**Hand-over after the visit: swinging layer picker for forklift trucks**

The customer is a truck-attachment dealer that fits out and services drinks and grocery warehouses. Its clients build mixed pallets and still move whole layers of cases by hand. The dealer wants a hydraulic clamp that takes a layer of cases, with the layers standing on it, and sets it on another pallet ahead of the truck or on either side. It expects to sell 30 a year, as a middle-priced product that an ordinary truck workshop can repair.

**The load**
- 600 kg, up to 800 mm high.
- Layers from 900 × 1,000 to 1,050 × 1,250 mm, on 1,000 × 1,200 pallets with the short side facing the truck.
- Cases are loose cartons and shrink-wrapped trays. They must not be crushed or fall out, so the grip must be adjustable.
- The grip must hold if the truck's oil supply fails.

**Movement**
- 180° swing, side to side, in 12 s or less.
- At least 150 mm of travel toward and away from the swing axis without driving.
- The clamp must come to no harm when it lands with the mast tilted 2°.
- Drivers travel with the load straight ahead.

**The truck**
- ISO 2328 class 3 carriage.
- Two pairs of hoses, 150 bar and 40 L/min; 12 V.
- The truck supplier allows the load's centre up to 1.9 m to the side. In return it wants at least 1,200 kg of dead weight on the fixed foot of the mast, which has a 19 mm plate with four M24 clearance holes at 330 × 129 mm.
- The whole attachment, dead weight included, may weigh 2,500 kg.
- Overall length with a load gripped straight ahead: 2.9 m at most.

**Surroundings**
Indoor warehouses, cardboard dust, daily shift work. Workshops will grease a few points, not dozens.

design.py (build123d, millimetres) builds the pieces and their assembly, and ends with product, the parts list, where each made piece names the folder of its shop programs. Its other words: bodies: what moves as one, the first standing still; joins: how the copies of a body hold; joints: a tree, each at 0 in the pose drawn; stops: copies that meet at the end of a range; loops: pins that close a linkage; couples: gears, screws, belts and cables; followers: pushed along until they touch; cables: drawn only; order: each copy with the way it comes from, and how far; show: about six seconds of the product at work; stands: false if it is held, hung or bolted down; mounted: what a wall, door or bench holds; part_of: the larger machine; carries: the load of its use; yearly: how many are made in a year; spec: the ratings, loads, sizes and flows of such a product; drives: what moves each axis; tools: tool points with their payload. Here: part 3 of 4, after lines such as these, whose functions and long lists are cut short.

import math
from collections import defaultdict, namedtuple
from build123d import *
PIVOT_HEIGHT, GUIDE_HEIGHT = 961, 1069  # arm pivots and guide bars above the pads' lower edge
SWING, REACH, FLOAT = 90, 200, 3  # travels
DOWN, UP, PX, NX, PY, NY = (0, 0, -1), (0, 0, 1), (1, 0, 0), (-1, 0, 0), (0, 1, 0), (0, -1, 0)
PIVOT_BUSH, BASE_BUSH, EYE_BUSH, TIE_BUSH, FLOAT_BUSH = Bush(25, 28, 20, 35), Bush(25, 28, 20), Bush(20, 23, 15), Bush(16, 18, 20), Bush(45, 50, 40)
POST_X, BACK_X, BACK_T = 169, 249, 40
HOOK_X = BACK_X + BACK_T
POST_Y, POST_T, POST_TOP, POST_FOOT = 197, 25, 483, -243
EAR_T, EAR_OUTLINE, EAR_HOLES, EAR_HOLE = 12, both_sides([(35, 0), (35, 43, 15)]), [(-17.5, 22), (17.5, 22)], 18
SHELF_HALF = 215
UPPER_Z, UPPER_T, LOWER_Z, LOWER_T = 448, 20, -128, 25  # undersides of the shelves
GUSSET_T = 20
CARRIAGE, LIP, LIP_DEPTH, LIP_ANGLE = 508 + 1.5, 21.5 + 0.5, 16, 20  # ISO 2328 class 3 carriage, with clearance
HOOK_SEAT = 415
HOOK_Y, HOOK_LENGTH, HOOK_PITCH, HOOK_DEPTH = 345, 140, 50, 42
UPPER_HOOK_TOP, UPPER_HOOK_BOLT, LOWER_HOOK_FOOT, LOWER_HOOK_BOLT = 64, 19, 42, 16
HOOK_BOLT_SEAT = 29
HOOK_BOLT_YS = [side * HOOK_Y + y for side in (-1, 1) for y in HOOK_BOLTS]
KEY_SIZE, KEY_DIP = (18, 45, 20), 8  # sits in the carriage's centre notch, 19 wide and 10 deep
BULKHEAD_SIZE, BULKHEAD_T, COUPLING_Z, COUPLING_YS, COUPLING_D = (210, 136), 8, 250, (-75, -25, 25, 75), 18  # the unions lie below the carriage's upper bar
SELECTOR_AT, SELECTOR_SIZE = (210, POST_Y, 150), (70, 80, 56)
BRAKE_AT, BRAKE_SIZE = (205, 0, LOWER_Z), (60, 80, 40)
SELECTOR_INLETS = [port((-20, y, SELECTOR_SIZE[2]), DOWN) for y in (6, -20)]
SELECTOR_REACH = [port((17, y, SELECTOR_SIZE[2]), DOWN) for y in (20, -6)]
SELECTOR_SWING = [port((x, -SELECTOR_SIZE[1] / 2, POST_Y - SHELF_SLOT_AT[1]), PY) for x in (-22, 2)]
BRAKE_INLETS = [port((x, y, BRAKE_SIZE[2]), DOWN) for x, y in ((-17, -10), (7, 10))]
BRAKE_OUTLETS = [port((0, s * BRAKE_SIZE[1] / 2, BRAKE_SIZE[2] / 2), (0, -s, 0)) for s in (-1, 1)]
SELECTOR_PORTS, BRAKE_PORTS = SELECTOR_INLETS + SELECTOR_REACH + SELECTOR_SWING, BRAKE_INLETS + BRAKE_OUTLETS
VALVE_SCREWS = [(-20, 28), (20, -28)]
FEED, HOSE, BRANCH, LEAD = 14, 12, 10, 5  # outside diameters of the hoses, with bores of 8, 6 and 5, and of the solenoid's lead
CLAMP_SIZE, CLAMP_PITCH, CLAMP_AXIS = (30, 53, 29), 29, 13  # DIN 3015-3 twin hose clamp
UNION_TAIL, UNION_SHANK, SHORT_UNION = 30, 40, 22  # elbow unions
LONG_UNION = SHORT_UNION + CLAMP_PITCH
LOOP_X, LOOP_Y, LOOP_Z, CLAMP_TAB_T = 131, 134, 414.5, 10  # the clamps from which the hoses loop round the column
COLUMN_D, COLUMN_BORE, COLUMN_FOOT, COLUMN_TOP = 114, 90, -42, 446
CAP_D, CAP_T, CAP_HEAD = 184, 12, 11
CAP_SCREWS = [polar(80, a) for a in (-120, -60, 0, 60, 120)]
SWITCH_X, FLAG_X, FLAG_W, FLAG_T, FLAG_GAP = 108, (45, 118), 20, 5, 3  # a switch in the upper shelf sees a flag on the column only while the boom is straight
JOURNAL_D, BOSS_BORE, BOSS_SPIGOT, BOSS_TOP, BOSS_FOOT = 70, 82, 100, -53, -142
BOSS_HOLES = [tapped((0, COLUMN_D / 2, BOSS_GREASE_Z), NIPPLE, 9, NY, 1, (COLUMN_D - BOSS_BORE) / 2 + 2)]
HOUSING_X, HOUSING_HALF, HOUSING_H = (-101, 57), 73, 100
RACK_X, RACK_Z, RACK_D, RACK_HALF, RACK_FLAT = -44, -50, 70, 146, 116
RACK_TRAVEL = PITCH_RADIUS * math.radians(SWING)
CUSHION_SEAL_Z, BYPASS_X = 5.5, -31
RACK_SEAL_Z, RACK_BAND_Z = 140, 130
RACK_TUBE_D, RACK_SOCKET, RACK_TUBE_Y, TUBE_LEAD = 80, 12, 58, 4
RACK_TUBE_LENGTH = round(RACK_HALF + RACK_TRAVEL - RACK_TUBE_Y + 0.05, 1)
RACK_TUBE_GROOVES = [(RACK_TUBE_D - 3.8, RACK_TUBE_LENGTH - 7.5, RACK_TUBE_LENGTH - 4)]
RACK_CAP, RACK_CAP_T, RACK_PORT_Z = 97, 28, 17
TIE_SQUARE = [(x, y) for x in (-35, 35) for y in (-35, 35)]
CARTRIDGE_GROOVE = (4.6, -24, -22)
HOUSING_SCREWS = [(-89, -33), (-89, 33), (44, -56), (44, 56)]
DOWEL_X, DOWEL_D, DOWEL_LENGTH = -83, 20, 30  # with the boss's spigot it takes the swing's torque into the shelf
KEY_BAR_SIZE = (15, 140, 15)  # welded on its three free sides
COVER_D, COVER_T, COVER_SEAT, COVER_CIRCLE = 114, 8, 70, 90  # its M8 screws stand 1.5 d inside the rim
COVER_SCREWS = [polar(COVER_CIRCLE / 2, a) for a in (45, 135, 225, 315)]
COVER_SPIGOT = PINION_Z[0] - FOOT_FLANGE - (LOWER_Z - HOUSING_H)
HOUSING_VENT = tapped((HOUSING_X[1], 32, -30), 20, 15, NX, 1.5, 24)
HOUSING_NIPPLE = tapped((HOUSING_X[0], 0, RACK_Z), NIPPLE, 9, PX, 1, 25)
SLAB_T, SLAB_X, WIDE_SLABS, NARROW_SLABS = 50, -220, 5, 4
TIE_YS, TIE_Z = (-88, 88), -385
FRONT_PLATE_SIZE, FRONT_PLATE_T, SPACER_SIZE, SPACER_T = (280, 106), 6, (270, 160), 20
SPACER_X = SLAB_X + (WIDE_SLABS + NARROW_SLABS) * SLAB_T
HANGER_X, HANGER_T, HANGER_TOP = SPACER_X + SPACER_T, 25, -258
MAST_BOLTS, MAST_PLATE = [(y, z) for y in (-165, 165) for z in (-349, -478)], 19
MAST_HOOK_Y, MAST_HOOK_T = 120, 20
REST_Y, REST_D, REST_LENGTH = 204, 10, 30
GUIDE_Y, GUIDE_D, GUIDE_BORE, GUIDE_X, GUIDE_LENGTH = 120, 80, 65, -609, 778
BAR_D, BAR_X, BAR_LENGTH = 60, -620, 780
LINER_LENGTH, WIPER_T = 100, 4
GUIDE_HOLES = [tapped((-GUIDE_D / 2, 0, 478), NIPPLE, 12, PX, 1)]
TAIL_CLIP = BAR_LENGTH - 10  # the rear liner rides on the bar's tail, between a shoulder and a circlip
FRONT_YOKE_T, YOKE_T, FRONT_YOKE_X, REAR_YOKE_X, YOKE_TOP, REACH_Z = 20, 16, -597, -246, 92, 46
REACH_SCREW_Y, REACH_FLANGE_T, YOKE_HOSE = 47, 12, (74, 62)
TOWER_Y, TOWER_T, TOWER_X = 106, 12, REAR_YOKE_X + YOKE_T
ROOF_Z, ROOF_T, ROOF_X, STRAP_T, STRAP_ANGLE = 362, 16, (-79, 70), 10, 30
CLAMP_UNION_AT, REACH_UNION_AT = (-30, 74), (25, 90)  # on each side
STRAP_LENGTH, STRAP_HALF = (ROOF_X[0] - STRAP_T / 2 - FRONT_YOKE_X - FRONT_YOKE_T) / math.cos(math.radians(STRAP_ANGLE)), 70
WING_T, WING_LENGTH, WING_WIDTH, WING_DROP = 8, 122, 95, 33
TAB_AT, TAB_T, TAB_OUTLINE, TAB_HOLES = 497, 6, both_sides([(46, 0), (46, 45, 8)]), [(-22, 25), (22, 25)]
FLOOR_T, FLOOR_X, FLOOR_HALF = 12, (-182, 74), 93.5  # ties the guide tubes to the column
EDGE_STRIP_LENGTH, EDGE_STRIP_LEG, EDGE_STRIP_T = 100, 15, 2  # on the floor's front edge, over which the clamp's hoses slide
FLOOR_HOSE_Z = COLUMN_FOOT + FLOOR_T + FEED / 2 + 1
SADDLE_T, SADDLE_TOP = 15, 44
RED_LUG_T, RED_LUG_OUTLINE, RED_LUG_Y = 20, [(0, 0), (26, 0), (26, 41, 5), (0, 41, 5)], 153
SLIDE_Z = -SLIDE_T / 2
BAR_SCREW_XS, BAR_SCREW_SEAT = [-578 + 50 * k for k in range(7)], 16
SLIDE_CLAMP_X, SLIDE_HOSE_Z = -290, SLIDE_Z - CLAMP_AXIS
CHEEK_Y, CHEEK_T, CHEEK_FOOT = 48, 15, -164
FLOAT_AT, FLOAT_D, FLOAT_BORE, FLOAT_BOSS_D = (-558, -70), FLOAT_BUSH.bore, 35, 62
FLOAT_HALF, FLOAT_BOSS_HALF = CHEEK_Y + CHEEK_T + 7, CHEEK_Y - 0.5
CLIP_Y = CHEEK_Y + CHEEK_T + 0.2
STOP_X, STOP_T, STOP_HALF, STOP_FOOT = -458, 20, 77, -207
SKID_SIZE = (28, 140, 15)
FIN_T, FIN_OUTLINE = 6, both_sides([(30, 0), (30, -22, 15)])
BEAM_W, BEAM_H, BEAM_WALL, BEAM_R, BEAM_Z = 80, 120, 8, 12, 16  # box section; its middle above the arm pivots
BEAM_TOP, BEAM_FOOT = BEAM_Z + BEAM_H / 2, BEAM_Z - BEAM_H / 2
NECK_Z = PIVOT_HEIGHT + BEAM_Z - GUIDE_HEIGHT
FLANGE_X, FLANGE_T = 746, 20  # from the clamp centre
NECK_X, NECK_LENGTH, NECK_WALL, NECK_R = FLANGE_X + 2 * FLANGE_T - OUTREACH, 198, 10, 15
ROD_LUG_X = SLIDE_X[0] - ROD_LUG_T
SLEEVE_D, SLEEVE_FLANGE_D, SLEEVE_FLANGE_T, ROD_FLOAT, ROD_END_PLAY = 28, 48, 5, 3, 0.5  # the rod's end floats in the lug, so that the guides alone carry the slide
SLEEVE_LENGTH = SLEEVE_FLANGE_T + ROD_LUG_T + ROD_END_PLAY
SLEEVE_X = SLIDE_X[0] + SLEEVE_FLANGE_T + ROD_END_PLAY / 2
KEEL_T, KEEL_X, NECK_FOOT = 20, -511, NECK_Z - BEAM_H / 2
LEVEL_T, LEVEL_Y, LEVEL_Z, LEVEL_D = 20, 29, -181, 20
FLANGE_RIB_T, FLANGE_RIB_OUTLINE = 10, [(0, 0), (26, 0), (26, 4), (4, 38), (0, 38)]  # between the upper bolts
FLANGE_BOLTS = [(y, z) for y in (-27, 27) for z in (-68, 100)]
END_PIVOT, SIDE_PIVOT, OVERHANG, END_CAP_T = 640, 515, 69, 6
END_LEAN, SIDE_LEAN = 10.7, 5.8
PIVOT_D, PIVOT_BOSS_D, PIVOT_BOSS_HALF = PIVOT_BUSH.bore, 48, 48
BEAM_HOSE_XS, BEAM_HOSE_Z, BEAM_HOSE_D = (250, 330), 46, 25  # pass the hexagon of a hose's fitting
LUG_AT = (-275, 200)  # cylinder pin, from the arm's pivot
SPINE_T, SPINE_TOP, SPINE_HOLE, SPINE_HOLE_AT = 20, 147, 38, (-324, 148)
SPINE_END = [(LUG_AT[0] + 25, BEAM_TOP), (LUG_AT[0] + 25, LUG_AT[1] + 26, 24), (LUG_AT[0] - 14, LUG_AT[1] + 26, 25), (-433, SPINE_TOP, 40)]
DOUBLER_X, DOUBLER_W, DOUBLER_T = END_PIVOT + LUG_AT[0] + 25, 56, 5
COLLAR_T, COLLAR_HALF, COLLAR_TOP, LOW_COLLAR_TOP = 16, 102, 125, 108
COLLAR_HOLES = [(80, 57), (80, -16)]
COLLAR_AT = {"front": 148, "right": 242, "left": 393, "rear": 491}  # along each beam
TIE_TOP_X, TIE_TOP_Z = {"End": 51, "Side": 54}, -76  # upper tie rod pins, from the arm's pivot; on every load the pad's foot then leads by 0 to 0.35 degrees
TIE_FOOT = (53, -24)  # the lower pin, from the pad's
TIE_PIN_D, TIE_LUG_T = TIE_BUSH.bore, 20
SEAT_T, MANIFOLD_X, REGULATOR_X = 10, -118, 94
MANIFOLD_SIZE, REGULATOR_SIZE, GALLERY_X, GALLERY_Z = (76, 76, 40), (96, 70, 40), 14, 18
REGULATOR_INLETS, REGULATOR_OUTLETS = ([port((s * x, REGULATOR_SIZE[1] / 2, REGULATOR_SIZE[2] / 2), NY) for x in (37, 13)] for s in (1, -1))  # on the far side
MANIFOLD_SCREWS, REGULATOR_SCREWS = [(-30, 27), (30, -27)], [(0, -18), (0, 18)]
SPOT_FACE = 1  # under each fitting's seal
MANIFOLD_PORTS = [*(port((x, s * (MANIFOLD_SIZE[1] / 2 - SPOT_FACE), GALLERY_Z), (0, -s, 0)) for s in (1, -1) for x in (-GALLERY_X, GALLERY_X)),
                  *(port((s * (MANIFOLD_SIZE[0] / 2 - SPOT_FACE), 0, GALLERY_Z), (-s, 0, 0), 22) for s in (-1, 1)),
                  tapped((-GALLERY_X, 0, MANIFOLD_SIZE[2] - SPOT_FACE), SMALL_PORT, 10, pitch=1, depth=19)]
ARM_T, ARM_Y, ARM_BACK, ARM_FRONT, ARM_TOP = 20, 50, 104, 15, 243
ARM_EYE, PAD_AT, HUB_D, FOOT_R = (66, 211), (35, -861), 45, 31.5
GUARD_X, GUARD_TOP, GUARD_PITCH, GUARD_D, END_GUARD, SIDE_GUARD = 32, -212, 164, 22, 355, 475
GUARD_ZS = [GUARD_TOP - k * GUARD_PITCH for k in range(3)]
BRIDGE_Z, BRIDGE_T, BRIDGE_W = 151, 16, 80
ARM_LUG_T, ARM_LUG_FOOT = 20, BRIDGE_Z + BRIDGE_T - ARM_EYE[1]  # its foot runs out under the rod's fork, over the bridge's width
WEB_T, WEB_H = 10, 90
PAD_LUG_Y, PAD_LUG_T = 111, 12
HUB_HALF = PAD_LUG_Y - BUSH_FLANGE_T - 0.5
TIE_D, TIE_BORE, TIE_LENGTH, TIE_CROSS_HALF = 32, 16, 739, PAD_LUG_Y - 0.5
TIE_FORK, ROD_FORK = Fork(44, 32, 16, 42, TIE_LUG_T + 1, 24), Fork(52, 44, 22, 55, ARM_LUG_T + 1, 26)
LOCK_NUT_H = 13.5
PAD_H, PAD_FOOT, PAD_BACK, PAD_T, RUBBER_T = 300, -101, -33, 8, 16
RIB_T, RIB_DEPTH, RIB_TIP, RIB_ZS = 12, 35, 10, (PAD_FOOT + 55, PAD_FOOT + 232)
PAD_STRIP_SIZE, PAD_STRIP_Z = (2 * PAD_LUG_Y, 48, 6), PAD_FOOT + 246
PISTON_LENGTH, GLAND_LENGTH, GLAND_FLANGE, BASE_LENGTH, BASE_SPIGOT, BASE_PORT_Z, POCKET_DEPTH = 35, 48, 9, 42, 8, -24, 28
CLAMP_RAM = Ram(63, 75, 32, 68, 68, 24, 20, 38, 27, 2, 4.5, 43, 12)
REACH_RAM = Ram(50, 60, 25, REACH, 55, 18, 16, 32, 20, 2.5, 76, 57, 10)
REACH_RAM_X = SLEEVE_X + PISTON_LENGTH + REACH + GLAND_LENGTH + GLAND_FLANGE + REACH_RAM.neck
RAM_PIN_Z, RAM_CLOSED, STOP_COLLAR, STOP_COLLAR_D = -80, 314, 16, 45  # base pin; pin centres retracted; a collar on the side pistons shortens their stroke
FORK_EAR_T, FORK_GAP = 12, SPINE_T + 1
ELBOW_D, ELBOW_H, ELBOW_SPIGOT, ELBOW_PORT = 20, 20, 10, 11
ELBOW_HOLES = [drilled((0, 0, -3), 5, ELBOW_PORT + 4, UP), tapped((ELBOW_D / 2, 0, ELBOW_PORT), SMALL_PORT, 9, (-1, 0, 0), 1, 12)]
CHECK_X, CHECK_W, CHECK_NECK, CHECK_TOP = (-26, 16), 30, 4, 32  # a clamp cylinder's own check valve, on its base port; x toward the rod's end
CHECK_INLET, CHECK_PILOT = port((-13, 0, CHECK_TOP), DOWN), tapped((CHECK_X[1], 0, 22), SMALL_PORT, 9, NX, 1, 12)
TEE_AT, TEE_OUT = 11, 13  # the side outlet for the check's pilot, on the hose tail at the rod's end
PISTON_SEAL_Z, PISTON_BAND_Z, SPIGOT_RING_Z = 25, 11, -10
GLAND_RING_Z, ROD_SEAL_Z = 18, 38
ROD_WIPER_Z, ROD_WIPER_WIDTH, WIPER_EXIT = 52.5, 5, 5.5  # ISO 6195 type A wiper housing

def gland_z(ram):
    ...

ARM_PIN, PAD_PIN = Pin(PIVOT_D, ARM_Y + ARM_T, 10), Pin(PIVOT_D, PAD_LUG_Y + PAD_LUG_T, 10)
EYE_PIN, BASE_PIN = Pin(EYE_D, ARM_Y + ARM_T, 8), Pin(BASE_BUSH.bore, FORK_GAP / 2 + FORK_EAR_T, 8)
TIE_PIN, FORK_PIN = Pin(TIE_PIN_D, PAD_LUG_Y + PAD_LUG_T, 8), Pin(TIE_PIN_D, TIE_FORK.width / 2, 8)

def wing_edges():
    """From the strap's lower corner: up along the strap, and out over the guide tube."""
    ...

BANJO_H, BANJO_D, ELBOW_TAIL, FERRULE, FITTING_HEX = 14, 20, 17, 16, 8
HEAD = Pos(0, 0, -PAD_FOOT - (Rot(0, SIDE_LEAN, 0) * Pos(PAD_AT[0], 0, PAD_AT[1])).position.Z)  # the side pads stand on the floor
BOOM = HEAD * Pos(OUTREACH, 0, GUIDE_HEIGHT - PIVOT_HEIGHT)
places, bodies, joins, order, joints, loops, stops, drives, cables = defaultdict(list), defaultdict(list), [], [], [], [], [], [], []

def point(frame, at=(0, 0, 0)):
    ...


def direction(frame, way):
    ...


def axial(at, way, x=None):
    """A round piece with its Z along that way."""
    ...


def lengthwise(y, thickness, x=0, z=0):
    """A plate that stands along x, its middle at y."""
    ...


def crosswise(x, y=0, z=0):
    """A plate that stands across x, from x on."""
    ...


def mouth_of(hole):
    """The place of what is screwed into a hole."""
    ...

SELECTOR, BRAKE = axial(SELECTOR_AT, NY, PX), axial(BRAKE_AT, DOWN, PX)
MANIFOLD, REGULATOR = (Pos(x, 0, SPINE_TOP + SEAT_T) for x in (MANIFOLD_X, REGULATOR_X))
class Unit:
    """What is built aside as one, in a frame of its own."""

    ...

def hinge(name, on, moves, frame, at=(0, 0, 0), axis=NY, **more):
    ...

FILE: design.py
def build_frame():
    unit = Unit("mounting frame", "frame", BOOM)
    back = unit.put("Back plate", crosswise(BACK_X))
    unit.put("Centring key", crosswise(HOOK_X, z=HOOK_SEAT - KEY_DIP + KEY_SIZE[1] / 2), weld=back)
    unit.put("Bulkhead", crosswise(BACK_X - BULKHEAD_T, z=COUPLING_Z), way=NX, weld=back)
    posts = [unit.put(name, lengthwise(s * (POST_Y + POST_T / 2), POST_T), way=NX, weld=back) for name, s in (("Post", -1), ("Valve post", 1))]
    upper = unit.put("Upper shelf", Pos(0, 0, UPPER_Z), way=NX, weld=[back, *posts])
    lower = unit.put("Lower shelf", Pos(0, 0, LOWER_Z), way=NX, weld=[back, *posts])
    for post, s in zip(posts, (-1, 1)):
        unit.put("Lifting ear", lengthwise(s * (POST_Y + POST_T / 2), EAR_T, (POST_X + BACK_X) / 2, POST_TOP), way=UP, weld=post)
        for shelf, z in ((upper, UPPER_Z), (lower, LOWER_Z)):
            unit.put("Gusset", lengthwise(s * (SHELF_HALF - GUSSET_T / 2), GUSSET_T, POST_X, z), way=(0, s, 0), weld=[post, shelf])
    unit.put("Key bar", Pos(HOUSING_X[0] - KEY_BAR_SIZE[0] / 2 - 0.5, 0, LOWER_Z - KEY_BAR_SIZE[2]), way=DOWN, weld=lower)
    unit.put("Clamp tab", *(lengthwise(s * (LOOP_Y + CLAMP_AXIS + CLAMP_TAB_T / 2), CLAMP_TAB_T, LOOP_X, LOOP_Z) for s in (-1, 1)), way=DOWN, weld=upper)
    bearing = unit.put("Bearing boss", Location(), weld=lower)
    unit.put("Thrust bush", Pos(0, 0, BOSS_TOP), travel=110, press=bearing)
    unit.put("Grease nipple", mouth_of(BOSS_HOLES[0]), travel=20)
    unit.put("Upper hook", *(Pos(HOOK_X, y, HOOK_SEAT) * Rot(180, 0, 0) for y in (-HOOK_Y, HOOK_Y)), way=PX)
    unit.put("Upper hook screw", *(axial((HOOK_X + HOOK_BOLT_SEAT, y, HOOK_SEAT + UPPER_HOOK_BOLT), PX) for y in HOOK_BOLT_YS))
    unit.put("Lower hook", *(Pos(HOOK_X, y, HOOK_SEAT - CARRIAGE) for y in (-HOOK_Y, HOOK_Y)), way=PX)
    unit.put("Washer M16", *(axial((BACK_X, y, HOOK_SEAT - CARRIAGE - LOWER_HOOK_BOLT), NX) for y in HOOK_BOLT_YS))
    unit.put("Lower hook bolt", *(axial((BACK_X - 3, y, HOOK_SEAT - CARRIAGE - LOWER_HOOK_BOLT), NX) for y in HOOK_BOLT_YS))
    unit.put("Hose union", *(axial((BACK_X - BULKHEAD_T, y, COUPLING_Z), NX, way) for y, way in zip(COUPLING_YS, (UP, DOWN, DOWN, UP))))
    unit.put("Union nut", *(axial((BACK_X, y, COUPLING_Z), PX) for y in COUPLING_YS))
    unit.put("Solenoid socket", axial((BACK_X - BULKHEAD_T, 0, COUPLING_Z), NX))
    unit.put("Socket nut", axial((BACK_X, 0, COUPLING_Z), PX))
    unit.put("Swing switch", Pos(SWITCH_X, 0, UPPER_Z + UPPER_T), travel=40)
    for name, screw, spot, size in (("Selector valve", "Selector screw", SELECTOR, SELECTOR_SIZE), ("Brake valve", "Valve screw", BRAKE, BRAKE_SIZE)):
        unit.put(name, spot, travel=40)
        unit.put(screw, *(spot * Pos(x, y, size[2]) for x, y in VALVE_SCREWS))
    unit.put("Banjo", SELECTOR * mouth_of(SELECTOR_REACH[0]), travel=30)
    unit.put("Hose fitting", *(SELECTOR * mouth_of(h) for h in SELECTOR_PORTS if h != SELECTOR_REACH[0]), *(BRAKE * mouth_of(h) for h in BRAKE_PORTS), travel=30)
    for s in (-1, 1):
        unit.clamp(axial((LOOP_X, s * (LOOP_Y + CLAMP_AXIS), LOOP_Z), (0, -s, 0), PX))
    return unit


def build_cylinder(name, size, ram, frame, shell, plunger, extended, port_side=1, collar=False):
    """shell and plunger: the bodies of barrel and rod. The base port lies on X, the rod-end port in an elbow on -Y."""
    unit, out = Unit(name, shell, frame), Pos(0, 0, extended)
    tube = unit.put(f"{size} barrel", Location())
    foot = unit.put(f"{size} base", Rot(0, 0, 90 - 90 * port_side), way=DOWN, weld=tube)
    elbow = axial((0, -ram.tube / 2, gland_z(ram) + 7), NY, DOWN if ram is REACH_RAM else (port_side, 0, 0))
    unit.put("Port elbow", elbow, weld=tube)
    if ram is CLAMP_RAM:
        unit.put("Fork ear", *(axial((x, 0, RAM_PIN_Z), PX, UP) for x in (FORK_GAP / 2, -FORK_GAP / 2 - FORK_EAR_T)), way=DOWN, weld=foot)
    else:
        unit.put("Reach flange", axial((0, 0, REACH_RAM_X - REAR_YOKE_X), UP, PY), way=DOWN, weld=tube)
    inner, seat = Unit(f"{name} rod", plunger, frame * out), Pos(0, 0, PISTON_LENGTH)
    rod = inner.put(f"{size} rod", seat)
    inner.put(f"{size} spigot O-ring", seat * Pos(0, 0, SPIGOT_RING_Z), opened=True)
    head = inner.put("Side piston" if collar else f"{size} piston", Location(), way=DOWN)
    inner.put(f"{size} piston nut", Rot(180, 0, 0))
    inner.put(f"{size} piston seal", Pos(0, 0, PISTON_SEAL_Z), opened=True)
    inner.put(f"{size} wear band", Pos(0, 0, PISTON_BAND_Z), opened=True)
    unit.take(inner, UP, gland_z(ram) + GLAND_LENGTH + 40)
    lid = Unit(f"{name} gland", shell, frame * Pos(0, 0, gland_z(ram)))
    cap = lid.put(f"{size} gland", Location())
    for part, z in (("gland O-ring", GLAND_RING_Z), ("rod seal", ROD_SEAL_Z), ("wiper", ROD_WIPER_Z)):
        lid.put(f"{size} {part}", Pos(0, 0, z), opened=True)
    unit.take(lid, UP, extended + ram.neck + ram.stud_length + 70)
    base_port = axial((port_side * (ram.tube / 2 - 2), 0, BASE_PORT_Z), (port_side, 0, 0), UP)
    if ram is CLAMP_RAM:
        unit.put("Cylinder check", base_port, travel=30)
        unit.put("Banjo", base_port * mouth_of(CHECK_INLET), travel=30)
        unit.put("Elbow tail", base_port * mouth_of(CHECK_PILOT), travel=15)
        unit.put("Tee tail", elbow * axial(ELBOW_HOLES[1].at, PX, (0, -port_side, 0)), travel=15)
    else:
        unit.put("Banjo", base_port, travel=30)
        unit.put("Elbow tail", elbow * axial(ELBOW_HOLES[1].at, PX), travel=15)
    return unit, tube, foot, head, cap


def build_boom():
    unit = Unit("boom", "boom", BOOM)
    column = unit.put("Column", Location())
    unit.put("Column hub", Location(), way=DOWN, weld=column)
    floor = unit.put("Tower floor", Pos(0, 0, COLUMN_FOOT), way=DOWN, weld=column)
    roof = unit.put("Tower roof", Pos(0, 0, ROOF_Z), weld=column)
    guides = [axial((GUIDE_X, s * GUIDE_Y, 0), PX, (0, -s, 0)) for s in (-1, 1)]
    tubes = [unit.put("Guide tube", spot, way=(0, s, 0), weld=floor) for spot, s in zip(guides, (-1, 1))]
    sides = [unit.put("Tower side", lengthwise(s * (TOWER_Y + TOWER_T / 2), TOWER_T), way=(0, s, 0), weld=[tube, roof]) for tube, s in zip(tubes, (-1, 1))]
    rear = unit.put("Rear yoke", crosswise(REAR_YOKE_X), way=NX, travel=400, weld=tubes + sides)
    front = unit.put("Front yoke", crosswise(FRONT_YOKE_X), way=NX, weld=tubes)
    slope = Pos(ROOF_X[0], 0, ROOF_Z) * Rot(0, -STRAP_ANGLE, 180)
    strap = unit.put("Strap", slope, way=UP, weld=[roof, front, *sides])
    unit.put("Hose tab", slope * crosswise(TAB_AT, z=STRAP_T), way=UP, weld=strap)
    along, out = wing_edges()
    for s in (-1, 1):
        normal = along.cross(Vector(out.X, s * out.Y, out.Z)).normalized()
        short = (STRAP_T / 2 - abs(normal.X) * WING_T) / math.cos(math.radians(STRAP_ANGLE))
        corner = (slope * Pos(STRAP_LENGTH + short, -s * STRAP_HALF, 0)).position - normal * WING_T * (s < 0)
        unit.put("Wing", axial(corner, normal, along), way=(0.3, s, 0.5), weld=[strap, front])
    saddle = unit.put("Lug saddle", axial((TOWER_X + SADDLE_T, 0, 0), NX, NY), way=NY, weld=[tubes[0], rear])
    unit.put("Red lug", lengthwise(-RED_LUG_Y, RED_LUG_T, TOWER_X, SADDLE_TOP), way=UP, weld=saddle)
    unit.put("Switch flag", Pos(0, 0, UPPER_Z - FLAG_GAP - FLAG_T), way=PX, weld=column)
    unit.put("Top bush", Pos(0, 0, COLUMN_TOP), press=column)
    unit.put("Edge strip", Pos(FLOOR_X[0], 0, COLUMN_FOOT + FLOOR_T / 2), way=NX, travel=EDGE_STRIP_LEG + 5, clamp=floor)
    for spot, tube in zip(guides, tubes):
        unit.put("Front liner", spot, way=NX, travel=LINER_LENGTH + 10, snap=tube)
        unit.put("Grease nipple", spot * mouth_of(GUIDE_HOLES[0]), travel=20)
        unit.put("Guide wiper", spot * Pos(0, 0, -WIPER_T), way=NX, glue=tube)
    for name, (x, y) in (("Short union", CLAMP_UNION_AT), ("Hose union", REACH_UNION_AT)):
        unit.put(name, *(axial((x, s * y, ROOF_Z + ROOF_T), UP, NX) for s in (-1, 1)), travel=50)
        unit.put("Union nut", *(axial((x, s * y, ROOF_Z), DOWN, PX) for s in (-1, 1)), travel=40)
    ram, tube, foot, head, cap = build_cylinder("reach cylinder", "Reach", REACH_RAM, BOOM * axial((REACH_RAM_X, 0, REACH_Z), NX, DOWN), "boom", "slide", 0, port_side=-1)
    ram.put("Rod sleeve", Pos(0, 0, REACH_RAM_X - SLEEVE_X), travel=REACH_RAM.stud_length + 5, body="slide")
    ram.put("Hose guide", *(Pos(REACH_Z - SLIDE_HOSE_Z, s * CLAMP_PITCH / 2, REACH_RAM_X - REAR_YOKE_X + REACH_FLANGE_T) for s in (-1, 1)), travel=20, snap="Reach flange-1")
    unit.take(ram, DOWN, 180)
    unit.put("Reach flange screw", *(axial((REAR_YOKE_X - REACH_FLANGE_T, y, REACH_Z), NX) for y in (-REACH_SCREW_Y, REACH_SCREW_Y)), travel=40)
    unit.put("Plate grommet", axial((REAR_YOKE_X, *YOKE_HOSE), NX), travel=25, snap=rear)
    slide, bars = build_slide()
    unit.take(slide, NX, BAR_LENGTH + 20)
    for spot, guide, bar in zip(guides, tubes, bars):
        tail = spot * Pos(0, 0, BAR_X - GUIDE_X + TAIL_CLIP)
        unit.put("Rear liner", tail * Pos(0, 0, -LINER_LENGTH - 0.1), travel=LINER_LENGTH + 30, body="slide")
        unit.put("Circlip", tail * Pos(0, 0, 0.07), travel=30, body="slide", snap=bar)
        unit.put("Tube cap", spot * Pos(0, 0, GUIDE_LENGTH), travel=20, press=guide)
    washer = axial((SLEEVE_X - SLEEVE_LENGTH, 0, REACH_Z), NX)
    unit.put("Rod washer", washer, travel=40, body="slide")
    unit.put("Reach rod nut", washer * Pos(0, 0, SLEEVE_FLANGE_T), travel=40, body="slide")
    joints.append({"name": "reach", "type": "slide", "on": "boom", "moves": "slide", "at": point(BOOM, (BAR_X, 0, 0)), "axis": list(NX), "range": [0, REACH]})
    stops.extend([{"joint": "reach", "at": 0, "between": [head, foot]}, {"joint": "reach", "at": REACH, "between": [head, cap]}])
    drives.append({"joint": "reach", "by": [tube, head], "rated": 15000, "peak": 22000, "speed": 100})  # 102 and 150 bar on the rod side, against 9 to 12 kN of friction; it runs level, and has no holding valve
    return unit


def build_trunnion():
    unit = Unit("trunnion", "frame", BOOM * Pos(0, 0, UPPER_Z + UPPER_T))
    pin = unit.put("Trunnion", Pos(0, 0, CAP_T))
    unit.put("Trunnion flange", Location(), way=DOWN, travel=120, weld=pin)
    unit.put("Grease nipple", Pos(0, 0, CAP_T + CAP_HEAD + 5))
    return unit


def build_swing_drive():
    unit = Unit("swing drive", "frame", BOOM * Pos(0, 0, LOWER_Z))
    housing = unit.put("Gear housing", Location())
    unit.put("Housing dowel", Pos(DOWEL_X, 0, -DOWEL_LENGTH / 2), travel=30, press=housing)
    unit.put("Housing vent", mouth_of(HOUSING_VENT))
    unit.put("Grease nipple", mouth_of(HOUSING_NIPPLE), travel=20)
    line = axial((RACK_X, 0, RACK_Z), PY, PX)
    bar = unit.put("Rack", line, way=NY, travel=260, body="rack")
    for name, z in (("Rack seal", RACK_SEAL_Z), ("Rack wear band", RACK_BAND_Z)):  # on the ends that now stand out of the housing
        unit.put(name, *(line * Pos(0, 0, s * z) for s in (-1, 1)), opened=True, body="rack")
    for s in (-1, 1):
        end = axial((RACK_X, s * RACK_TUBE_Y, RACK_Z), (0, s, 0), PX)
        tube = unit.put("Rack tube", end, travel=130)
        unit.put("Rack tube O-ring", end * Pos(0, 0, sum(RACK_TUBE_GROOVES[0][1:]) / 2), opened=True)
        seat = end * Pos(0, 0, RACK_TUBE_LENGTH)
        lid = Unit(f"rack cap {(s + 3) // 2}", "frame", unit.frame * seat)
        cap = lid.put("Rack cap", Location())
        lid.put("Cushion seal", Pos(0, 0, CUSHION_SEAL_Z), opened=True)
        unit.take(lid, (0, s, 0))
        unit.put("Rack tie bolt", *(seat * Pos(x, y, RACK_CAP_T) for x, y in TIE_SQUARE), travel=200)
        unit.put("Banjo", seat * axial((RACK_CAP / 2, 0, RACK_PORT_Z), PX), travel=30)
        mouth = seat * axial((-RACK_CAP / 2, 0, RACK_PORT_Z), NX)
        cartridge = Unit(f"cushion cartridge {(s + 3) // 2}", "frame", unit.frame * mouth)
        cartridge.put("Cushion valve", Location())
        cartridge.put("Cushion valve O-ring", Pos(0, 0, sum(CARTRIDGE_GROOVE[1:]) / 2), opened=True)
        unit.take(cartridge, NX, 30)
        stops.append({"joint": "swing", "at": -s * SWING, "between": [bar, cap]})
    unit.take(build_cover(), DOWN, 40)
    unit.put("Cover screw", *(axial((x, y, -HOUSING_H - COVER_T), DOWN) for x, y in COVER_SCREWS), travel=30)
    unit.put("Pinion shaft", Pos(0, 0, -LOWER_Z), travel=HOUSING_H + 20, body="boom")
    hinge("swing", "frame", "boom", BOOM, axis=UP, range=[-SWING, SWING])
    joints.append({"name": "rack", "type": "slide", "on": "frame", "moves": "rack", "at": point(unit.frame * line), "axis": list(NY),
        "range": [-RACK_TRAVEL, RACK_TRAVEL]})
    drives.append({"joint": "rack", "by": [tube, bar], "rated": 50000, "peak": 57700, "speed": 16.9, "brake": True})  # 130 and 150 bar: 2.1 and 2.4 kN m at the column, 23 degrees a second
    return unit


def build_cover():
    unit = Unit("housing cover", "frame", BOOM * Pos(0, 0, LOWER_Z - HOUSING_H))
    cover = unit.put("Housing cover", Location())
    unit.put("Foot bush", Pos(0, 0, COVER_SPIGOT), press=cover)
    return unit


def build_counterweight():
    unit = Unit("counterweight", "frame", BOOM)
    hanger = unit.put("Hanger", crosswise(HANGER_X))
    unit.put("Mast hook", *(lengthwise(y, MAST_HOOK_T, HANGER_X + HANGER_T, HANGER_TOP) for y in (-MAST_HOOK_Y, MAST_HOOK_Y)), way=PX, weld=hanger)
    unit.put("Rest pin", *(Pos(HANGER_X + HANGER_T / 2, y, POST_FOOT - REST_LENGTH) for y in (-REST_Y, REST_Y)), press=hanger)
    unit.put("Mast bolt", *(axial((HANGER_X, y, z), NX) for y, z in MAST_BOLTS), travel=120)
    unit.put("Mast nut", *(axial((HANGER_X + HANGER_T + MAST_PLATE, y, z), PX) for y, z in MAST_BOLTS))
    unit.put("Mast lock nut", *(axial((HANGER_X + HANGER_T + MAST_PLATE + 21.5, y, z), PX) for y, z in MAST_BOLTS))
    unit.put("Weight spacer", crosswise(SPACER_X, z=TIE_Z), way=NX)
    for k in reversed(range(WIDE_SLABS + NARROW_SLABS)):
        unit.put("Wide slab" if k < WIDE_SLABS else "Narrow slab", crosswise(SLAB_X + k * SLAB_T), way=NX)
    unit.put("Weight plate", crosswise(SLAB_X - FRONT_PLATE_T, z=TIE_Z), way=NX)
    unit.put("Weight tie bolt", *(axial((SLAB_X - FRONT_PLATE_T, y, TIE_Z), NX) for y in TIE_YS), travel=520)
    return unit


def build_slide():
    unit = Unit("slide", "slide", BOOM)
    top = unit.put("Slide plate", Pos(0, 0, SLIDE_Z))
    cheeks = unit.put("Cheek", *(lengthwise(s * (CHEEK_Y + CHEEK_T / 2), CHEEK_T) for s in (-1, 1)), way=DOWN, weld=top)
    stop = unit.put("Stop plate", crosswise(STOP_X), way=DOWN, travel=160, weld=cheeks)
    skid = unit.put("Skid", Pos(STOP_X + STOP_T / 2, 0, STOP_FOOT - SKID_SIZE[2]), way=DOWN, weld=stop)
    unit.put("Fin", crosswise(STOP_X + (STOP_T - FIN_T) / 2, z=STOP_FOOT - SKID_SIZE[2]), way=DOWN, weld=skid)
    unit.put("Rod lug", crosswise(ROD_LUG_X), way=NX, weld=top)
    unit.clamp(axial((SLIDE_CLAMP_X, 0, SLIDE_Z), DOWN, PX))
    bars = []
    for s in (-1, 1):
        bars.append(unit.put("Guide bar", axial((BAR_X, s * GUIDE_Y, 0), PX, (0, -s, 0)), way=(0, s, 0)))
        unit.put("Bar screw", *(axial((x, s * (GUIDE_Y + BAR_SCREW_SEAT), 0), (0, s, 0)) for x in BAR_SCREW_XS), travel=80)
    return unit, bars


def build_neck():
    unit = Unit("neck", "head", BOOM)
    neck = unit.put("Neck", Location())
    hub = unit.put("Float boss", axial((FLOAT_AT[0], 0, FLOAT_AT[1]), NY), travel=110, weld=neck)
    face = unit.put("Neck flange", crosswise(NECK_X - FLANGE_T, z=PIVOT_HEIGHT - GUIDE_HEIGHT), way=NX, weld=neck)
    unit.put("Flange rib", lengthwise(0, FLANGE_RIB_T, NECK_X, NECK_Z + BEAM_H / 2), way=UP, weld=[neck, face])
    keel = unit.put("Keel", lengthwise(0, KEEL_T), way=DOWN, weld=neck)
    unit.put("Level plate", crosswise(KEEL_X), way=DOWN, weld=[neck, keel])
    unit.put("Float bush", *(axial((FLOAT_AT[0], s * (FLOAT_BOSS_HALF - 0.5), FLOAT_AT[1]), (0, s, 0)) for s in (-1, 1)), travel=50, press=hub)
    unit.put("Level screw", *(axial((STOP_X - 0.625 * LEVEL_D, y, LEVEL_Z), PX, UP) for y in (-LEVEL_Y, LEVEL_Y)))
    unit.put("Nut M20", *(axial((KEEL_X, y, LEVEL_Z), NX, UP) for y in (-LEVEL_Y, LEVEL_Y)), travel=30)
    hinge("float", "slide", "head", BOOM, (FLOAT_AT[0], 0, FLOAT_AT[1]), PY, range=[0, FLOAT])
    stops.extend([{"joint": "float", "at": 0, "between": ["Level screw-1", "Stop plate-1"]}, {"joint": "float", "at": FLOAT, "between": [neck, "Rod lug-1"]}])
    return unit


Station = namedtuple("Station", "name turn pivot lean kind hose_side")
STATIONS = [Station("rear", 0, END_PIVOT, END_LEAN, "End", 1), Station("front", 180, END_PIVOT, END_LEAN, "End", -1),
    Station("left", 90, SIDE_PIVOT, SIDE_LEAN, "Side", 1), Station("right", 270, SIDE_PIVOT, SIDE_LEAN, "Side", -1)]


def build_cross_frame():
    unit = Unit("cross frame", "head", HEAD)
    main = unit.put("Main beam", Location())
    face = unit.put("Beam flange", crosswise(FLANGE_X), weld=main)
    spine = unit.put("Main spine", lengthwise(0, SPINE_T), way=UP, weld=main)
    doubler = unit.put("Doubler", Pos(0, 0, BEAM_TOP), weld=[main, face, spine])
    unit.put("Flange rib", Rot(0, 0, 180) * lengthwise(0, FLANGE_RIB_T, -FLANGE_X, BEAM_TOP + DOUBLER_T), way=UP, weld=[doubler, face])
    presses, grommets = [], []
    for at in STATIONS:
        turn = Rot(0, 0, at.turn)
        outward, beam_here, spine_here = direction(turn, PX), main, spine
        if at.kind == "Side":
            beam_here = unit.put("Side beam", turn, way=outward, weld=main)
            spine_here = unit.put("Side spine", turn * lengthwise(0, SPINE_T), way=UP, weld=[beam_here, spine])
        if at.name != "rear":
            unit.put("Beam cap", turn * crosswise(at.pivot + OVERHANG, z=BEAM_Z), weld=beam_here)
        hub = unit.put("Pivot boss", turn * axial((at.pivot, 0, 0), NY), travel=110, weld=beam_here)
        tie_x = at.pivot + TIE_TOP_X[at.kind]
        lug = unit.put("Tie lug", turn * lengthwise(0, TIE_LUG_T, tie_x, TIE_TOP_Z), way=DOWN, weld=beam_here)
        x = COLLAR_AT[at.name]
        if x < at.pivot + SPINE_END[0][0]:
            collars = {s: unit.put("Half collar", turn * axial((x - s * COLLAR_T / 2, 0, 0), (s, 0, 0), (0, s, 0)), way=direction(turn, (0, s, 0)),
            weld=[beam_here, spine_here]) for s in (-1, 1)}
        else:
            collars = dict.fromkeys((-1, 1), unit.put("Low collar" if at.name == "rear" else "Collar", turn * crosswise(x - COLLAR_T / 2), way=UP, travel=150,
            weld=beam_here))
        grommets.append((turn * axial((x + COLLAR_T / 2, at.hose_side * COLLAR_HOLES[0][0], COLLAR_HOLES[0][1]), PX), collars[at.hose_side]))
        presses += [("Pivot bush", turn * axial((at.pivot, s * PIVOT_BOSS_HALF, 0), (0, s, 0)), hub) for s in (-1, 1)]
        presses.append(("Tie bush", turn * axial((tie_x, -TIE_LUG_T / 2, TIE_TOP_Z), NY), lug))
        presses.append(("Base bush", turn * axial((at.pivot + LUG_AT[0], -BASE_BUSH.length / 2, LUG_AT[1]), NY), spine_here))
    unit.put("Manifold seat", Pos(MANIFOLD_X, 0, SPINE_TOP), weld=spine)
    unit.put("Regulator seat", Pos(REGULATOR_X, 0, SPINE_TOP), weld=spine)
    for name, spot, seat in presses:
        unit.put(name, spot, travel=40, press=seat)
    for spot, seat in grommets:
        unit.put("Plate grommet", spot, travel=25, snap=seat)
    unit.put("Beam grommet", *(axial((x, BEAM_W / 2, BEAM_HOSE_Z), PY) for x in BEAM_HOSE_XS), travel=20, snap=main)
    block = Unit("manifold", "head", HEAD * MANIFOLD)
    block.put("Manifold", Location())
    block.put("Twin banjo", *map(mouth_of, MANIFOLD_PORTS[:2]))
    block.put("Banjo", *map(mouth_of, MANIFOLD_PORTS[2:-1]))
    test_point = mouth_of(MANIFOLD_PORTS[-1])
    block.put("Test point", test_point)
    block.put("Test point cap", test_point * Pos(0, 0, 12))
    unit.take(block, UP)
    unit.put("Valve screw", *(MANIFOLD * Pos(x, y, MANIFOLD_SIZE[2]) for x, y in MANIFOLD_SCREWS))
    unit.put("Regulator valve", REGULATOR)
    unit.put("Valve screw", *(REGULATOR * Pos(x, y, REGULATOR_SIZE[2]) for x, y in REGULATOR_SCREWS))
    for name, ports in (("Hose fitting", REGULATOR_INLETS), ("Banjo tee", REGULATOR_OUTLETS)):
        unit.put(name, *(REGULATOR * mouth_of(h) for h in ports), travel=30)
    return unit


def build_arm(at, frame):
    unit = Unit(f"{at.name} arm", f"{at.name} arm", frame)
    plates = [unit.put("Arm plate", lengthwise(-ARM_Y - ARM_T / 2, ARM_T))]
    bridge = unit.put("Arm bridge", Pos((ARM_FRONT + ARM_BACK) / 2, 0, BRIDGE_Z), way=PY, weld=plates)
    unit.put("Arm lug", lengthwise(0, ARM_LUG_T, *ARM_EYE), way=UP, weld=bridge)
    hub = unit.put("Arm hub", axial((PAD_AT[0], 0, PAD_AT[1]), PY), way=PY, weld=plates)
    web = unit.put("Arm web", crosswise(PAD_AT[0] - WEB_T / 2, z=PAD_AT[1] + (HUB_D + WEB_H) / 2), way=PY, weld=plates)
    unit.put("Arm plate", lengthwise(ARM_Y + ARM_T / 2, ARM_T), way=PY, weld=[bridge, hub, web])
    unit.put("Pivot bush", *(axial((PAD_AT[0], s * HUB_HALF, PAD_AT[1]), (0, s, 0)) for s in (-1, 1)), travel=40, press=hub)
    for s in (-1, 1):
        unit.put(f"{at.kind} guard rod", *(axial((GUARD_X, s * (ARM_Y + ARM_T), z), (0, s, 0), PX) for z in GUARD_ZS), travel=50)
        unit.put("Guard nut", *(axial((GUARD_X, s * ARM_Y, z), (0, -s, 0)) for z in GUARD_ZS), travel=20)
    return unit


PAD_FACE = crosswise(PAD_BACK - PAD_T, z=PAD_FOOT)
PAD_STIFFENERS = {
    "Pad lug": [lengthwise(s * (PAD_LUG_Y + PAD_LUG_T / 2), PAD_LUG_T) for s in (-1, 1)],
    "rib": [axial((PAD_BACK, 0, z + RIB_T * (s > 0)), (0, 0, -s), (0, s, 0)) for s in (-1, 1) for z in RIB_ZS],
    "Middle rib": [axial((PAD_BACK, 0, RIB_ZS[0]), UP, NY)],
    "Pad strip": [crosswise(PAD_BACK, z=PAD_STRIP_Z)],
}


def build_pad(at, frame):
    unit = Unit(f"{at.name} pad", f"{at.name} pad", frame)
    back = unit.put(f"{at.kind} pad plate", PAD_FACE)
    lugs = unit.put("Pad lug", *PAD_STIFFENERS["Pad lug"], way=PX, weld=back)
    for k, lug in enumerate(lugs):
        unit.put(f"{at.kind} rib", *PAD_STIFFENERS["rib"][2 * k:2 * k + 2], way=PX, weld=[back, lug])
    unit.put("Middle rib", *PAD_STIFFENERS["Middle rib"], way=PX, travel=140, weld=[back, *lugs])
    unit.put("Pad strip", *PAD_STIFFENERS["Pad strip"], weld=back)
    unit.put(f"{at.kind} facing", PAD_FACE, way=NX, overmould=back)  # vulcanised on to the welded pad; a worn one is stripped and moulded again
    return unit


def build_tie_rod(at, frame, length):
    unit = Unit(f"{at.name} tie rod", f"{at.name} tie rod", frame)
    cross = unit.put("Tie cross", axial((0, 0, 0), PY))
    unit.put("Tie tube", Rot(0, 0, 90), weld=cross)
    unit.put("Tie bush", *(axial((0, s * TIE_CROSS_HALF, 0), (0, s, 0)) for s in (-1, 1)), travel=30, press=cross)
    top = Unit(f"{at.name} tie fork", unit.body, frame)
    clevis = top.put("Tie fork", Pos(0, 0, length) * Rot(0, 0, 90))
    top.put("Tie stud", Pos(0, 0, length - TIE_FORK.floor - 1), way=DOWN, travel=30, weld=clevis)
    top.put("Nut M20", Pos(0, 0, TIE_LENGTH) * Rot(0, 0, 90), way=DOWN, travel=50)
    return unit, top


def eye_distance(lean):
    """From a clamp cylinder's base pin to the eye of an arm that leans so far."""
    return (Rot(0, lean, 0) * Pos(ARM_EYE[0], 0, ARM_EYE[1])).position - Vector(LUG_AT[0], 0, LUG_AT[1])


def lean_at(length):
    """How far an arm leans when its cylinder has that length."""
    lever, base_line = math.hypot(*ARM_EYE), math.hypot(*LUG_AT)
    between = math.acos((lever**2 + base_line**2 - length**2) / (2 * lever * base_line))
    return math.degrees(between + math.atan2(*LUG_AT) - math.atan2(*ARM_EYE))


rams = {}


def build_station(head, at):
    """One arm with its pad, tie rod and cylinder."""
    root = Rot(0, 0, at.turn) * Pos(at.pivot, 0, 0)
    arm_place = root * Rot(0, at.lean, 0)
    pad_place = arm_place * Pos(PAD_AT[0], 0, PAD_AT[1]) * Rot(0, -at.lean, 0)
    arm, pad, tie, shell, plunger = (f"{at.name} {part}" for part in ("arm", "pad", "tie rod", "barrel", "piston rod"))
    unit = build_arm(at, HEAD * arm_place)
    unit.take(build_pad(at, HEAD * pad_place), direction(Rot(0, -at.lean, 0), NX), 150)
    unit.pin("Pad pin", PAD_PIN, Pos(PAD_AT[0], 0, PAD_AT[1]), pad)

    tie_top, tie_foot = root * Pos(TIE_TOP_X[at.kind], 0, TIE_TOP_Z), pad_place * Pos(TIE_FOOT[0], 0, TIE_FOOT[1])
    span = tie_top.position - tie_foot.position
    tie_place = axial(tie_foot.position, span, Vector(direction(root, PY)).cross(span))
    tie_tube, tie_fork = build_tie_rod(at, HEAD * tie_place, span.length)
    head.take(tie_fork, DOWN, 60)
    head.pin("Fork pin", FORK_PIN, tie_top, tie)
    head.take(unit, direction(root, PX), 260)
    head.pin("Arm pin", ARM_PIN, root, arm)
    head.take(tie_tube, path=[tuple(span.normalized() * -45), direction(root, (250, 0, 0))])
    head.pin("Tie pin", TIE_PIN, tie_foot, pad)

    lug, eye, line = root * Pos(LUG_AT[0], 0, LUG_AT[1]), arm_place * Pos(ARM_EYE[0], 0, ARM_EYE[1]), eye_distance(at.lean)
    ram_place = lug * axial((0, 0, 0), line, PY) * Pos(0, 0, -RAM_PIN_Z)
    ram, tube, foot, piston_here, cap = build_cylinder(f"{at.name} cylinder", "Clamp", CLAMP_RAM, HEAD * ram_place, shell, plunger, line.length - RAM_CLOSED,
        at.hose_side, at.kind == "Side")
    rod_end = Pos(0, 0, line.length + RAM_PIN_Z)
    ram.put("Rod lock nut", rod_end * Pos(0, 0, -ROD_FORK.length - LOCK_NUT_H) * Rot(0, 0, 90), body=plunger)
    end = Unit(f"{at.name} rod fork", plunger, ram.frame * rod_end)
    clevis = end.put("Rod fork", Location())
    end.put("Eye bush", *(axial((s * ROD_FORK.width / 2, 0, 0), (s, 0, 0)) for s in (-1, 1)), travel=30, press=clevis)
    ram.take(end, UP, 40)
    head.take(ram, UP, 120)
    head.pin("Base pin", BASE_PIN, lug, shell)
    head.pin("Eye pin", EYE_PIN, eye, arm)
    rams[at.name] = (shell, ram.frame, at.hose_side)

    stroke = CLAMP_RAM.stroke - STOP_COLLAR * (at.kind == "Side")
    shut, wide = at.lean - lean_at(RAM_CLOSED + stroke), at.lean - lean_at(RAM_CLOSED)
    hinge(arm, "head", arm, HEAD * root, range=[round(shut, 2), round(wide, 2)])
    hinge(pad, arm, pad, HEAD * pad_place)
    hinge(tie, "head", tie, HEAD * tie_top)
    hinge(shell, "head", shell, HEAD * lug)
    joints.append({"name": f"{at.name} stroke", "type": "slide", "on": shell, "moves": plunger, "at": point(ram.frame), "axis": direction(ram.frame, UP),
        "range": [RAM_CLOSED - line.length, RAM_CLOSED + stroke - line.length]})
    loops.extend({"between": pair, "at": point(HEAD * spot), "axis": direction(root, PY)} for pair, spot in (([tie, pad], tie_foot), ([plunger, arm], eye)))
    stops.append({"joint": arm, "at": round(wide, 2), "between": [piston_here, foot]})
    stops.append({"joint": arm, "at": round(shut, 2), "between": [piston_here, cap]})
    drives.append({"joint": f"{at.name} stroke", "by": [tube, piston_here], "rated": 31000, "peak": 42000, "speed": 33, "brake": True})  # 100 and 135 bar: 6.5 and 9 kN a pad; the check valves hold


def build_head():
    unit = Unit("clamp head", "head", HEAD)
    unit.take(build_cross_frame())
    for at in STATIONS:
        build_station(unit, at)
    unit.take(build_neck(), PX, 60)
    for y, z in FLANGE_BOLTS:
        way_in = [(45, 0, 0), (0, 4 * y, 0)]
        unit.put("Washer M16", axial((FLANGE_X + 2 * FLANGE_T, y, z), PX), path=way_in)
        unit.put("Flange bolt", axial((FLANGE_X + 2 * FLANGE_T + 3, y, z), PX, PY), path=way_in)
    return unit


machine = Unit("layer picker", "frame", BOOM)
machine.take(build_frame())
machine.take(build_boom(), NX, 320)
machine.take(build_trunnion(), UP, 130)
machine.put("Screw M12", *(Pos(x, y, UPPER_Z + UPPER_T + CAP_T) for x, y in CAP_SCREWS), travel=40)
machine.take(build_swing_drive(), DOWN, 200)
machine.put("Housing screw", *(axial((x, y, LOWER_Z - HOUSING_H), DOWN) for x, y in HOUSING_SCREWS), travel=140)
machine.take(build_counterweight(), DOWN, 60)
machine.take(build_head(), NX, 200)
float_pin = machine.put("Float pin", axial((FLOAT_AT[0], 0, FLOAT_AT[1]), NY), travel=2 * FLOAT_HALF + 130, body="slide", press=["Cheek-1", "Cheek-2"])
for side in (-1, 1):
    machine.put("Circlip", axial((FLOAT_AT[0], side * (CLIP_Y + 0.07), FLOAT_AT[1]), (0, side, 0), DOWN), path=[(0, side * 10, 0), (0, 0, -120)], body="slide", snap=float_pin)


# ================================================================ hoses
def hose(d, *corners):
    """A hose through corners (body, frame, x, y, z), bent round each at a little over three diameters, or at the radius that follows."""
    points = [Vector(point(frame, at[:3])) for _, frame, *at in corners]
    ways = [(b - a).normalized() for a, b in zip(points, points[1:])]
    through = [(corners[0][0], points[0], ways[0])]
    for (body, _, *at), p, a, b in zip(corners[1:], points[1:], ways, ways[1:]):
        leg = max([3.15 * d, *at[3:]]) * math.tan(math.radians(a.get_angle(b)) / 2)
        through += [(body, p - a * leg, a), (body, p + b * leg, b)][:1 + (leg > 2)]
    through.append((corners[-1][0], points[-1], ways[-1]))
    through = [t for k, t in enumerate(through) if k in (0, len(through) - 1) or min((t[1] - through[n][1]).length for n in (k - 1, -1)) > 4]
    cables.append({"d": d, "finish": "black rubber", "through": [[body, [round(v, 2) for v in p], [round(v, 4) for v in way]] for body, p, way in through]})

def on(body, frame, *corners):
    return [(body, frame, *c) for c in corners]


def to_base(name):
    shell, frame, side = rams[name]
    x, z = side * (CLAMP_RAM.tube / 2 - 2 + CHECK_TOP + BANJO_H / 2), BASE_PORT_Z + CHECK_INLET.at[0]
    return on(shell, frame, (x, -55, z - 60), (x, -6.7, z - 7.4))


def to_rod_end(name):
    shell, frame, side = rams[name]
    y, z, tail = -CLAMP_RAM.tube / 2 - ELBOW_PORT, gland_z(CLAMP_RAM) + 7, ELBOW_D / 2 + ELBOW_TAIL
    return on(shell, frame, (side * 80, y - 94, z + 10), (side * (tail + 35), y, z), (side * tail, y, z))


def through_collar(name):
    at = next(at for at in STATIONS if at.name == name)
    y, z = at.hose_side * COLLAR_HOLES[0][0], COLLAR_HOLES[0][1]
    return [tuple(point(Rot(0, 0, at.turn), (COLLAR_AT[name] + x, y, z))) for x in (-32, 14)]


def off_port(valve_place, hole, height=FITTING_HEX + FERRULE):
    return point(valve_place * mouth_of(hole), (0, 0, height))


def swing_loop(side, union, z):
    """From a clamp under the upper shelf to an elbow on the tower's roof: a level loop that rolls round the column, above all that swings but the switch's flag, which passes 4 over the upper hoses. Its bends keep over 45."""
    x, y = union
    return [*on("frame", BOOM, (LOOP_X - CLAMP_SIZE[0] / 2, side * LOOP_Y, z), (70, side * LOOP_Y, z, 130), (-194, side * (y + 200), z, 72)),
            *on("boom", BOOM, (-194, side * y, z, 72), (x - UNION_TAIL, side * y, z))]


UNION_X, SOCKET_X, UNDER_ROOF = BACK_X - BULKHEAD_T - LONG_UNION, BACK_X - BULKHEAD_T - 17, ROOF_Z + ROOF_T - UNION_SHANK
LOW_LOOP, HIGH_LOOP = LOOP_Z - CLAMP_PITCH / 2, LOOP_Z + CLAMP_PITCH / 2
# Truck to selector, and on through the brake valve to the ends of the rack.
for y, hole in zip(COUPLING_YS[2:0:-1], SELECTOR_INLETS):
    end = off_port(SELECTOR, hole)
    hose(HOSE, *on("frame", BOOM, (UNION_X, y, COUPLING_Z - UNION_TAIL), (UNION_X, y, end[2]), end))
hose(LEAD, *on("frame", BOOM, (SOCKET_X, 0, COUPLING_Z), (207, 0, COUPLING_Z), (207, 0, 285), (210, 169, 285), (210, 169, 250)))
RACK_PORT = RACK_X + RACK_CAP / 2 + BANJO_H / 2, RACK_TUBE_Y + RACK_TUBE_LENGTH + RACK_PORT_Z, LOWER_Z + RACK_Z
for hole, inlet, outlet, side in zip(SELECTOR_SWING, BRAKE_INLETS, BRAKE_OUTLETS, (1, -1)):
    start, end, (x, y, z) = off_port(SELECTOR, hole), off_port(BRAKE, inlet), off_port(BRAKE, outlet)
    hose(BRANCH, *on("frame", BOOM, start, (*start[:2], -226), (*end[:2], -226), end))
    hose(BRANCH, *on("frame", BOOM, (x, y, z), (x, side * 115, z), (RACK_PORT[0], side * 115, z), (RACK_PORT[0], side * (RACK_PORT[1] - 9.6), RACK_PORT[2] + 2.6)))
# Selector to the tower's roof, and from there to both ends of the reach cylinder.
(x, y, z), across = off_port(SELECTOR, SELECTOR_REACH[0], BANJO_H / 2), off_port(SELECTOR, SELECTOR_REACH[1])
REACH_PORT, REACH_PORT_Y = REACH_RAM_X - gland_z(REACH_RAM) - 7 + ELBOW_D / 2 + ELBOW_TAIL, REACH_RAM.tube / 2 + ELBOW_PORT
for side, riser, way in (
    (1, [(x, y, z + BANJO_D / 2)], [(-95, 97, 140), (-150, *YOKE_HOSE), (-330, *YOKE_HOSE), (-390, REACH_PORT_Y, REACH_Z), (REACH_PORT, REACH_PORT_Y, REACH_Z)]),
    (-1, [across, (x, -LOOP_Y, across[2])], [(-140, -97, 140), (-140, 0, 120), (REACH_RAM_X - BASE_PORT_Z + 8.6, 0, 86)]),
):
    hose(FEED, *on("frame", BOOM, *riser, (x, side * LOOP_Y, HIGH_LOOP)), *swing_loop(side, REACH_UNION_AT, HIGH_LOOP))
    hose(HOSE, *on("boom", BOOM, (REACH_UNION_AT[0], side * REACH_UNION_AT[1], UNDER_ROOF), (REACH_UNION_AT[0], side * 97, 140), *way))
# Truck to the tower's roof. From there each hose hangs beside the column in a bight that the slide draws out through a guide; then through neck and main beam to the regulator.
for side, inside, x, out, hole in zip((1, -1), (-9, -24), BEAM_HOSE_XS[::-1], (122, 104), REGULATOR_INLETS[::-1]):
    rise = [(UNION_X, side * COUPLING_YS[-1], COUPLING_Z + UNION_TAIL + z) for z in (0, 15)]
    hose(FEED, *on("frame", BOOM, *rise, (UNION_X, side * LOOP_Y, LOW_LOOP)), *swing_loop(side, CLAMP_UNION_AT, LOW_LOOP))
    top, y, lane, inlet = CLAMP_UNION_AT[0], side * CLAMP_UNION_AT[1], side * CLAMP_PITCH / 2, off_port(REGULATOR, hole)
    hose(FEED, *on("boom", BOOM, (top, y, UNDER_ROOF), (top, y, 295, 120), (82, y, 95, 110), (25, side * 70, FLOOR_HOSE_Z, 90), (-50, side * 66, FLOOR_HOSE_Z, 100),
         (-190, lane, FLOOR_HOSE_Z + EDGE_STRIP_T, 100), (-228, lane, SLIDE_HOSE_Z)), *on("slide", BOOM, (SLIDE_CLAMP_X, lane, SLIDE_HOSE_Z), (-330, lane, SLIDE_HOSE_Z), (-425, side * 9, -118)),
         *on("head", BOOM, (-600, side * 9, -118)),
         *on("head", HEAD, (715, side * 9, BEAM_HOSE_Z), (600, inside, BEAM_HOSE_Z), (x, inside, BEAM_HOSE_Z), (x, out, BEAM_HOSE_Z), (inlet[0], out, inlet[2]), inlet))
# Regulator to manifold, and on to both ends of each clamp cylinder; the rear cylinder is teed off at the regulator.
BLOCK_Z, SHUT_X, OPEN_X = SPINE_TOP + SEAT_T + GALLERY_Z, MANIFOLD_X - GALLERY_X, MANIFOLD_X + GALLERY_X
for hole, end, y, z in zip(REGULATOR_OUTLETS, MANIFOLD_PORTS[5:3:-1], (116, 134), (180, 215)):
    start, eye = off_port(REGULATOR, hole, BANJO_H + 5 + FERRULE), off_port(MANIFOLD, end, BANJO_H / 2 + SPOT_FACE)
    hose(FEED, *on("head", HEAD, start, (start[0], y, start[2]), (eye[0], y, z), (eye[0], BANJO_D / 2, eye[2])))
REAR_OPEN, REAR_SHUT = (off_port(REGULATOR, hole, BANJO_H / 2) for hole in REGULATOR_OUTLETS)
INNER_EYE, OUTER_EYE = (MANIFOLD_SIZE[1] / 2 - SPOT_FACE + k * BANJO_H for k in (0.5, 1.5))
for route, end in (
    ([(SHUT_X - 8.5, INNER_EYE, BLOCK_Z - 5.3), (-235, INNER_EYE, 110)], to_base("front")),
    ([(SHUT_X, OUTER_EYE, BLOCK_Z - 10), (SHUT_X, OUTER_EYE, 100), (-50, 150, 110)], to_base("left")),
    ([(SHUT_X, -INNER_EYE, BLOCK_Z - 10), (SHUT_X, -INNER_EYE, 110), (-50, -150, 110)], to_base("right")),
    ([(OPEN_X, INNER_EYE, BLOCK_Z - 10), (OPEN_X, INNER_EYE, 135), (-85, *COLLAR_HOLES[0]), through_collar("front")[1]], to_rod_end("front")),
    ([(OPEN_X, -INNER_EYE, BLOCK_Z - 10), (OPEN_X, -INNER_EYE, 95), *through_collar("right")], to_rod_end("right")),
    ([(OPEN_X, OUTER_EYE, BLOCK_Z - 10), (OPEN_X, OUTER_EYE, 125), (-90, 170, 125), through_collar("left")[0]], to_rod_end("left")),
    ([(*REAR_SHUT[:2], REAR_SHUT[2] - 10), (*REAR_SHUT[:2], 110), (240, REAR_SHUT[1], 110)], to_base("rear")),
    ([(*REAR_OPEN[:2], REAR_OPEN[2] - 10), (*REAR_OPEN[:2], 90), (360, 50, 90), *through_collar("rear")], to_rod_end("rear")),
):
    hose(BRANCH, *on("head", HEAD, *route), *end)
# From each clamp cylinder's rod end back to the pilot of the check on its base.
for shell, frame, side in rams.values():
    tee = side * (ELBOW_D / 2 + TEE_AT), -CLAMP_RAM.tube / 2 - ELBOW_PORT, gland_z(CLAMP_RAM) + 7 - TEE_OUT
    pilot = side * (CLAMP_RAM.tube / 2 - 2 + CHECK_PILOT.at[2]), 0, BASE_PORT_Z + CHECK_PILOT.at[0] + ELBOW_TAIL
    hose(BRANCH, *on(shell, frame, tee, (*tee[:2], tee[2] - 15), (*pilot[:2], pilot[2] + 15), pilot))

DARK, LIGHT, RED, SILVER = "#414144 paint", "#dcdde3 paint", "#f01414 paint", "#cbc8c8 paint"
S235, S355, BRONZE, ZINC, BLACK = "mild steel S235", "structural steel S355", "phosphor bronze", "zinc steel", "blackened steel"
A4, STAINLESS = "stainless steel 316", "stainless steel"  # the nuts on the chromed rods' outer ends; they go on with anti-seize paste
MADE = [
    (S355, DARK, "Back plate, Post, Valve post, Lifting ear, Upper shelf, Lower shelf, Gusset, Centring key, Bulkhead, Clamp tab, Key bar, Bearing boss, Trunnion, "
                 "Trunnion flange, Housing cover, Rack tube, Rack cap, "
                 "Weight plate, Weight spacer, Hanger, Column, Column hub, Guide tube, Tower side, Tower roof, Tower floor, Strap, Wing, Hose tab, Lug saddle, Switch flag, "
                 "Slide plate, Cheek, Skid, Fin, Rod lug, Float boss, Neck, Keel, Level plate, Flange rib, Neck flange, Beam flange, Main beam, Side beam, Beam cap, Pivot boss, Main spine, Side spine, "
                 "Doubler, Half collar, Collar, Low collar, Tie lug, Manifold seat, Regulator seat, Tie tube, Tie fork, Reach barrel, Reach base, Reach flange"),
    (S235, "#363636 paint", "Wide slab, Narrow slab"),
    ("wear steel 450 HB", DARK, "Stop plate, Front yoke, Rear yoke"),  # the yokes keep the slotted tubes from spreading
    ("steel C45", DARK, "Upper hook, Lower hook"),
    ("ductile iron", DARK, "Gear housing"),
    ("ductile iron", BLACK, "Clamp gland, Reach gland"),
    ("ductile iron", "steel", "Clamp piston, Side piston, Reach piston"),
    ("case-hardening steel 16MnCr5", "steel", "Pinion shaft, Rack"),
    ("alloy steel 42CrMo4", "chrome", "Float pin"),
    ("alloy steel 42CrMo4", BLACK, "Guide bar"),
    ("alloy steel 42CrMo4", DARK, "Tie cross"),
    ("hardened shaft steel", "chrome", "Arm pin, Pad pin, Eye pin, Base pin, Tie pin, Fork pin"),
    ("steel C45", "chrome", "Clamp rod, Reach rod"),
    (S355, LIGHT, "Mast hook, Arm plate, Arm bridge, Arm lug, Arm web, Arm hub"),
    (S355, SILVER, "Clamp barrel, Clamp base, Fork ear, Port elbow"),
    (S355, RED, "End pad plate, Side pad plate, End rib, Side rib, Middle rib, Pad lug, Pad strip, Red lug"),
    (S355, ZINC, "Rod fork, Manifold"),
    (S355, "nickel", "Large cap, Small cap, Rod sleeve, Rod washer"),  # as noble as the chromed pins and rod that they sit on
    ("steel C45", ZINC, "End guard rod, Side guard rod"),
    (BRONZE, "bronze", "Top bush, Thrust bush, Foot bush"),
    ("acetal (POM)", "black plastic", "Front liner, Rear liner"),
    ("rubber NR", "#2c2c2e rubber", "End facing, Side facing"),
    ("rubber NBR", "black rubber", "Guide wiper"),
]


def thread(male, d, pitch, start, end):
    return {"male": male, "d": d, "pitch": pitch, "from": [0, 0, start], "to": [0, 0, end]}


def planned(holes):
    return [{"male": False, "d": h.d, "pitch": h.pitch, "from": list(h.at), "to": [a + b * h.thread for a, b in zip(h.at, h.along)]} for h in holes if h.kind == "tap"]
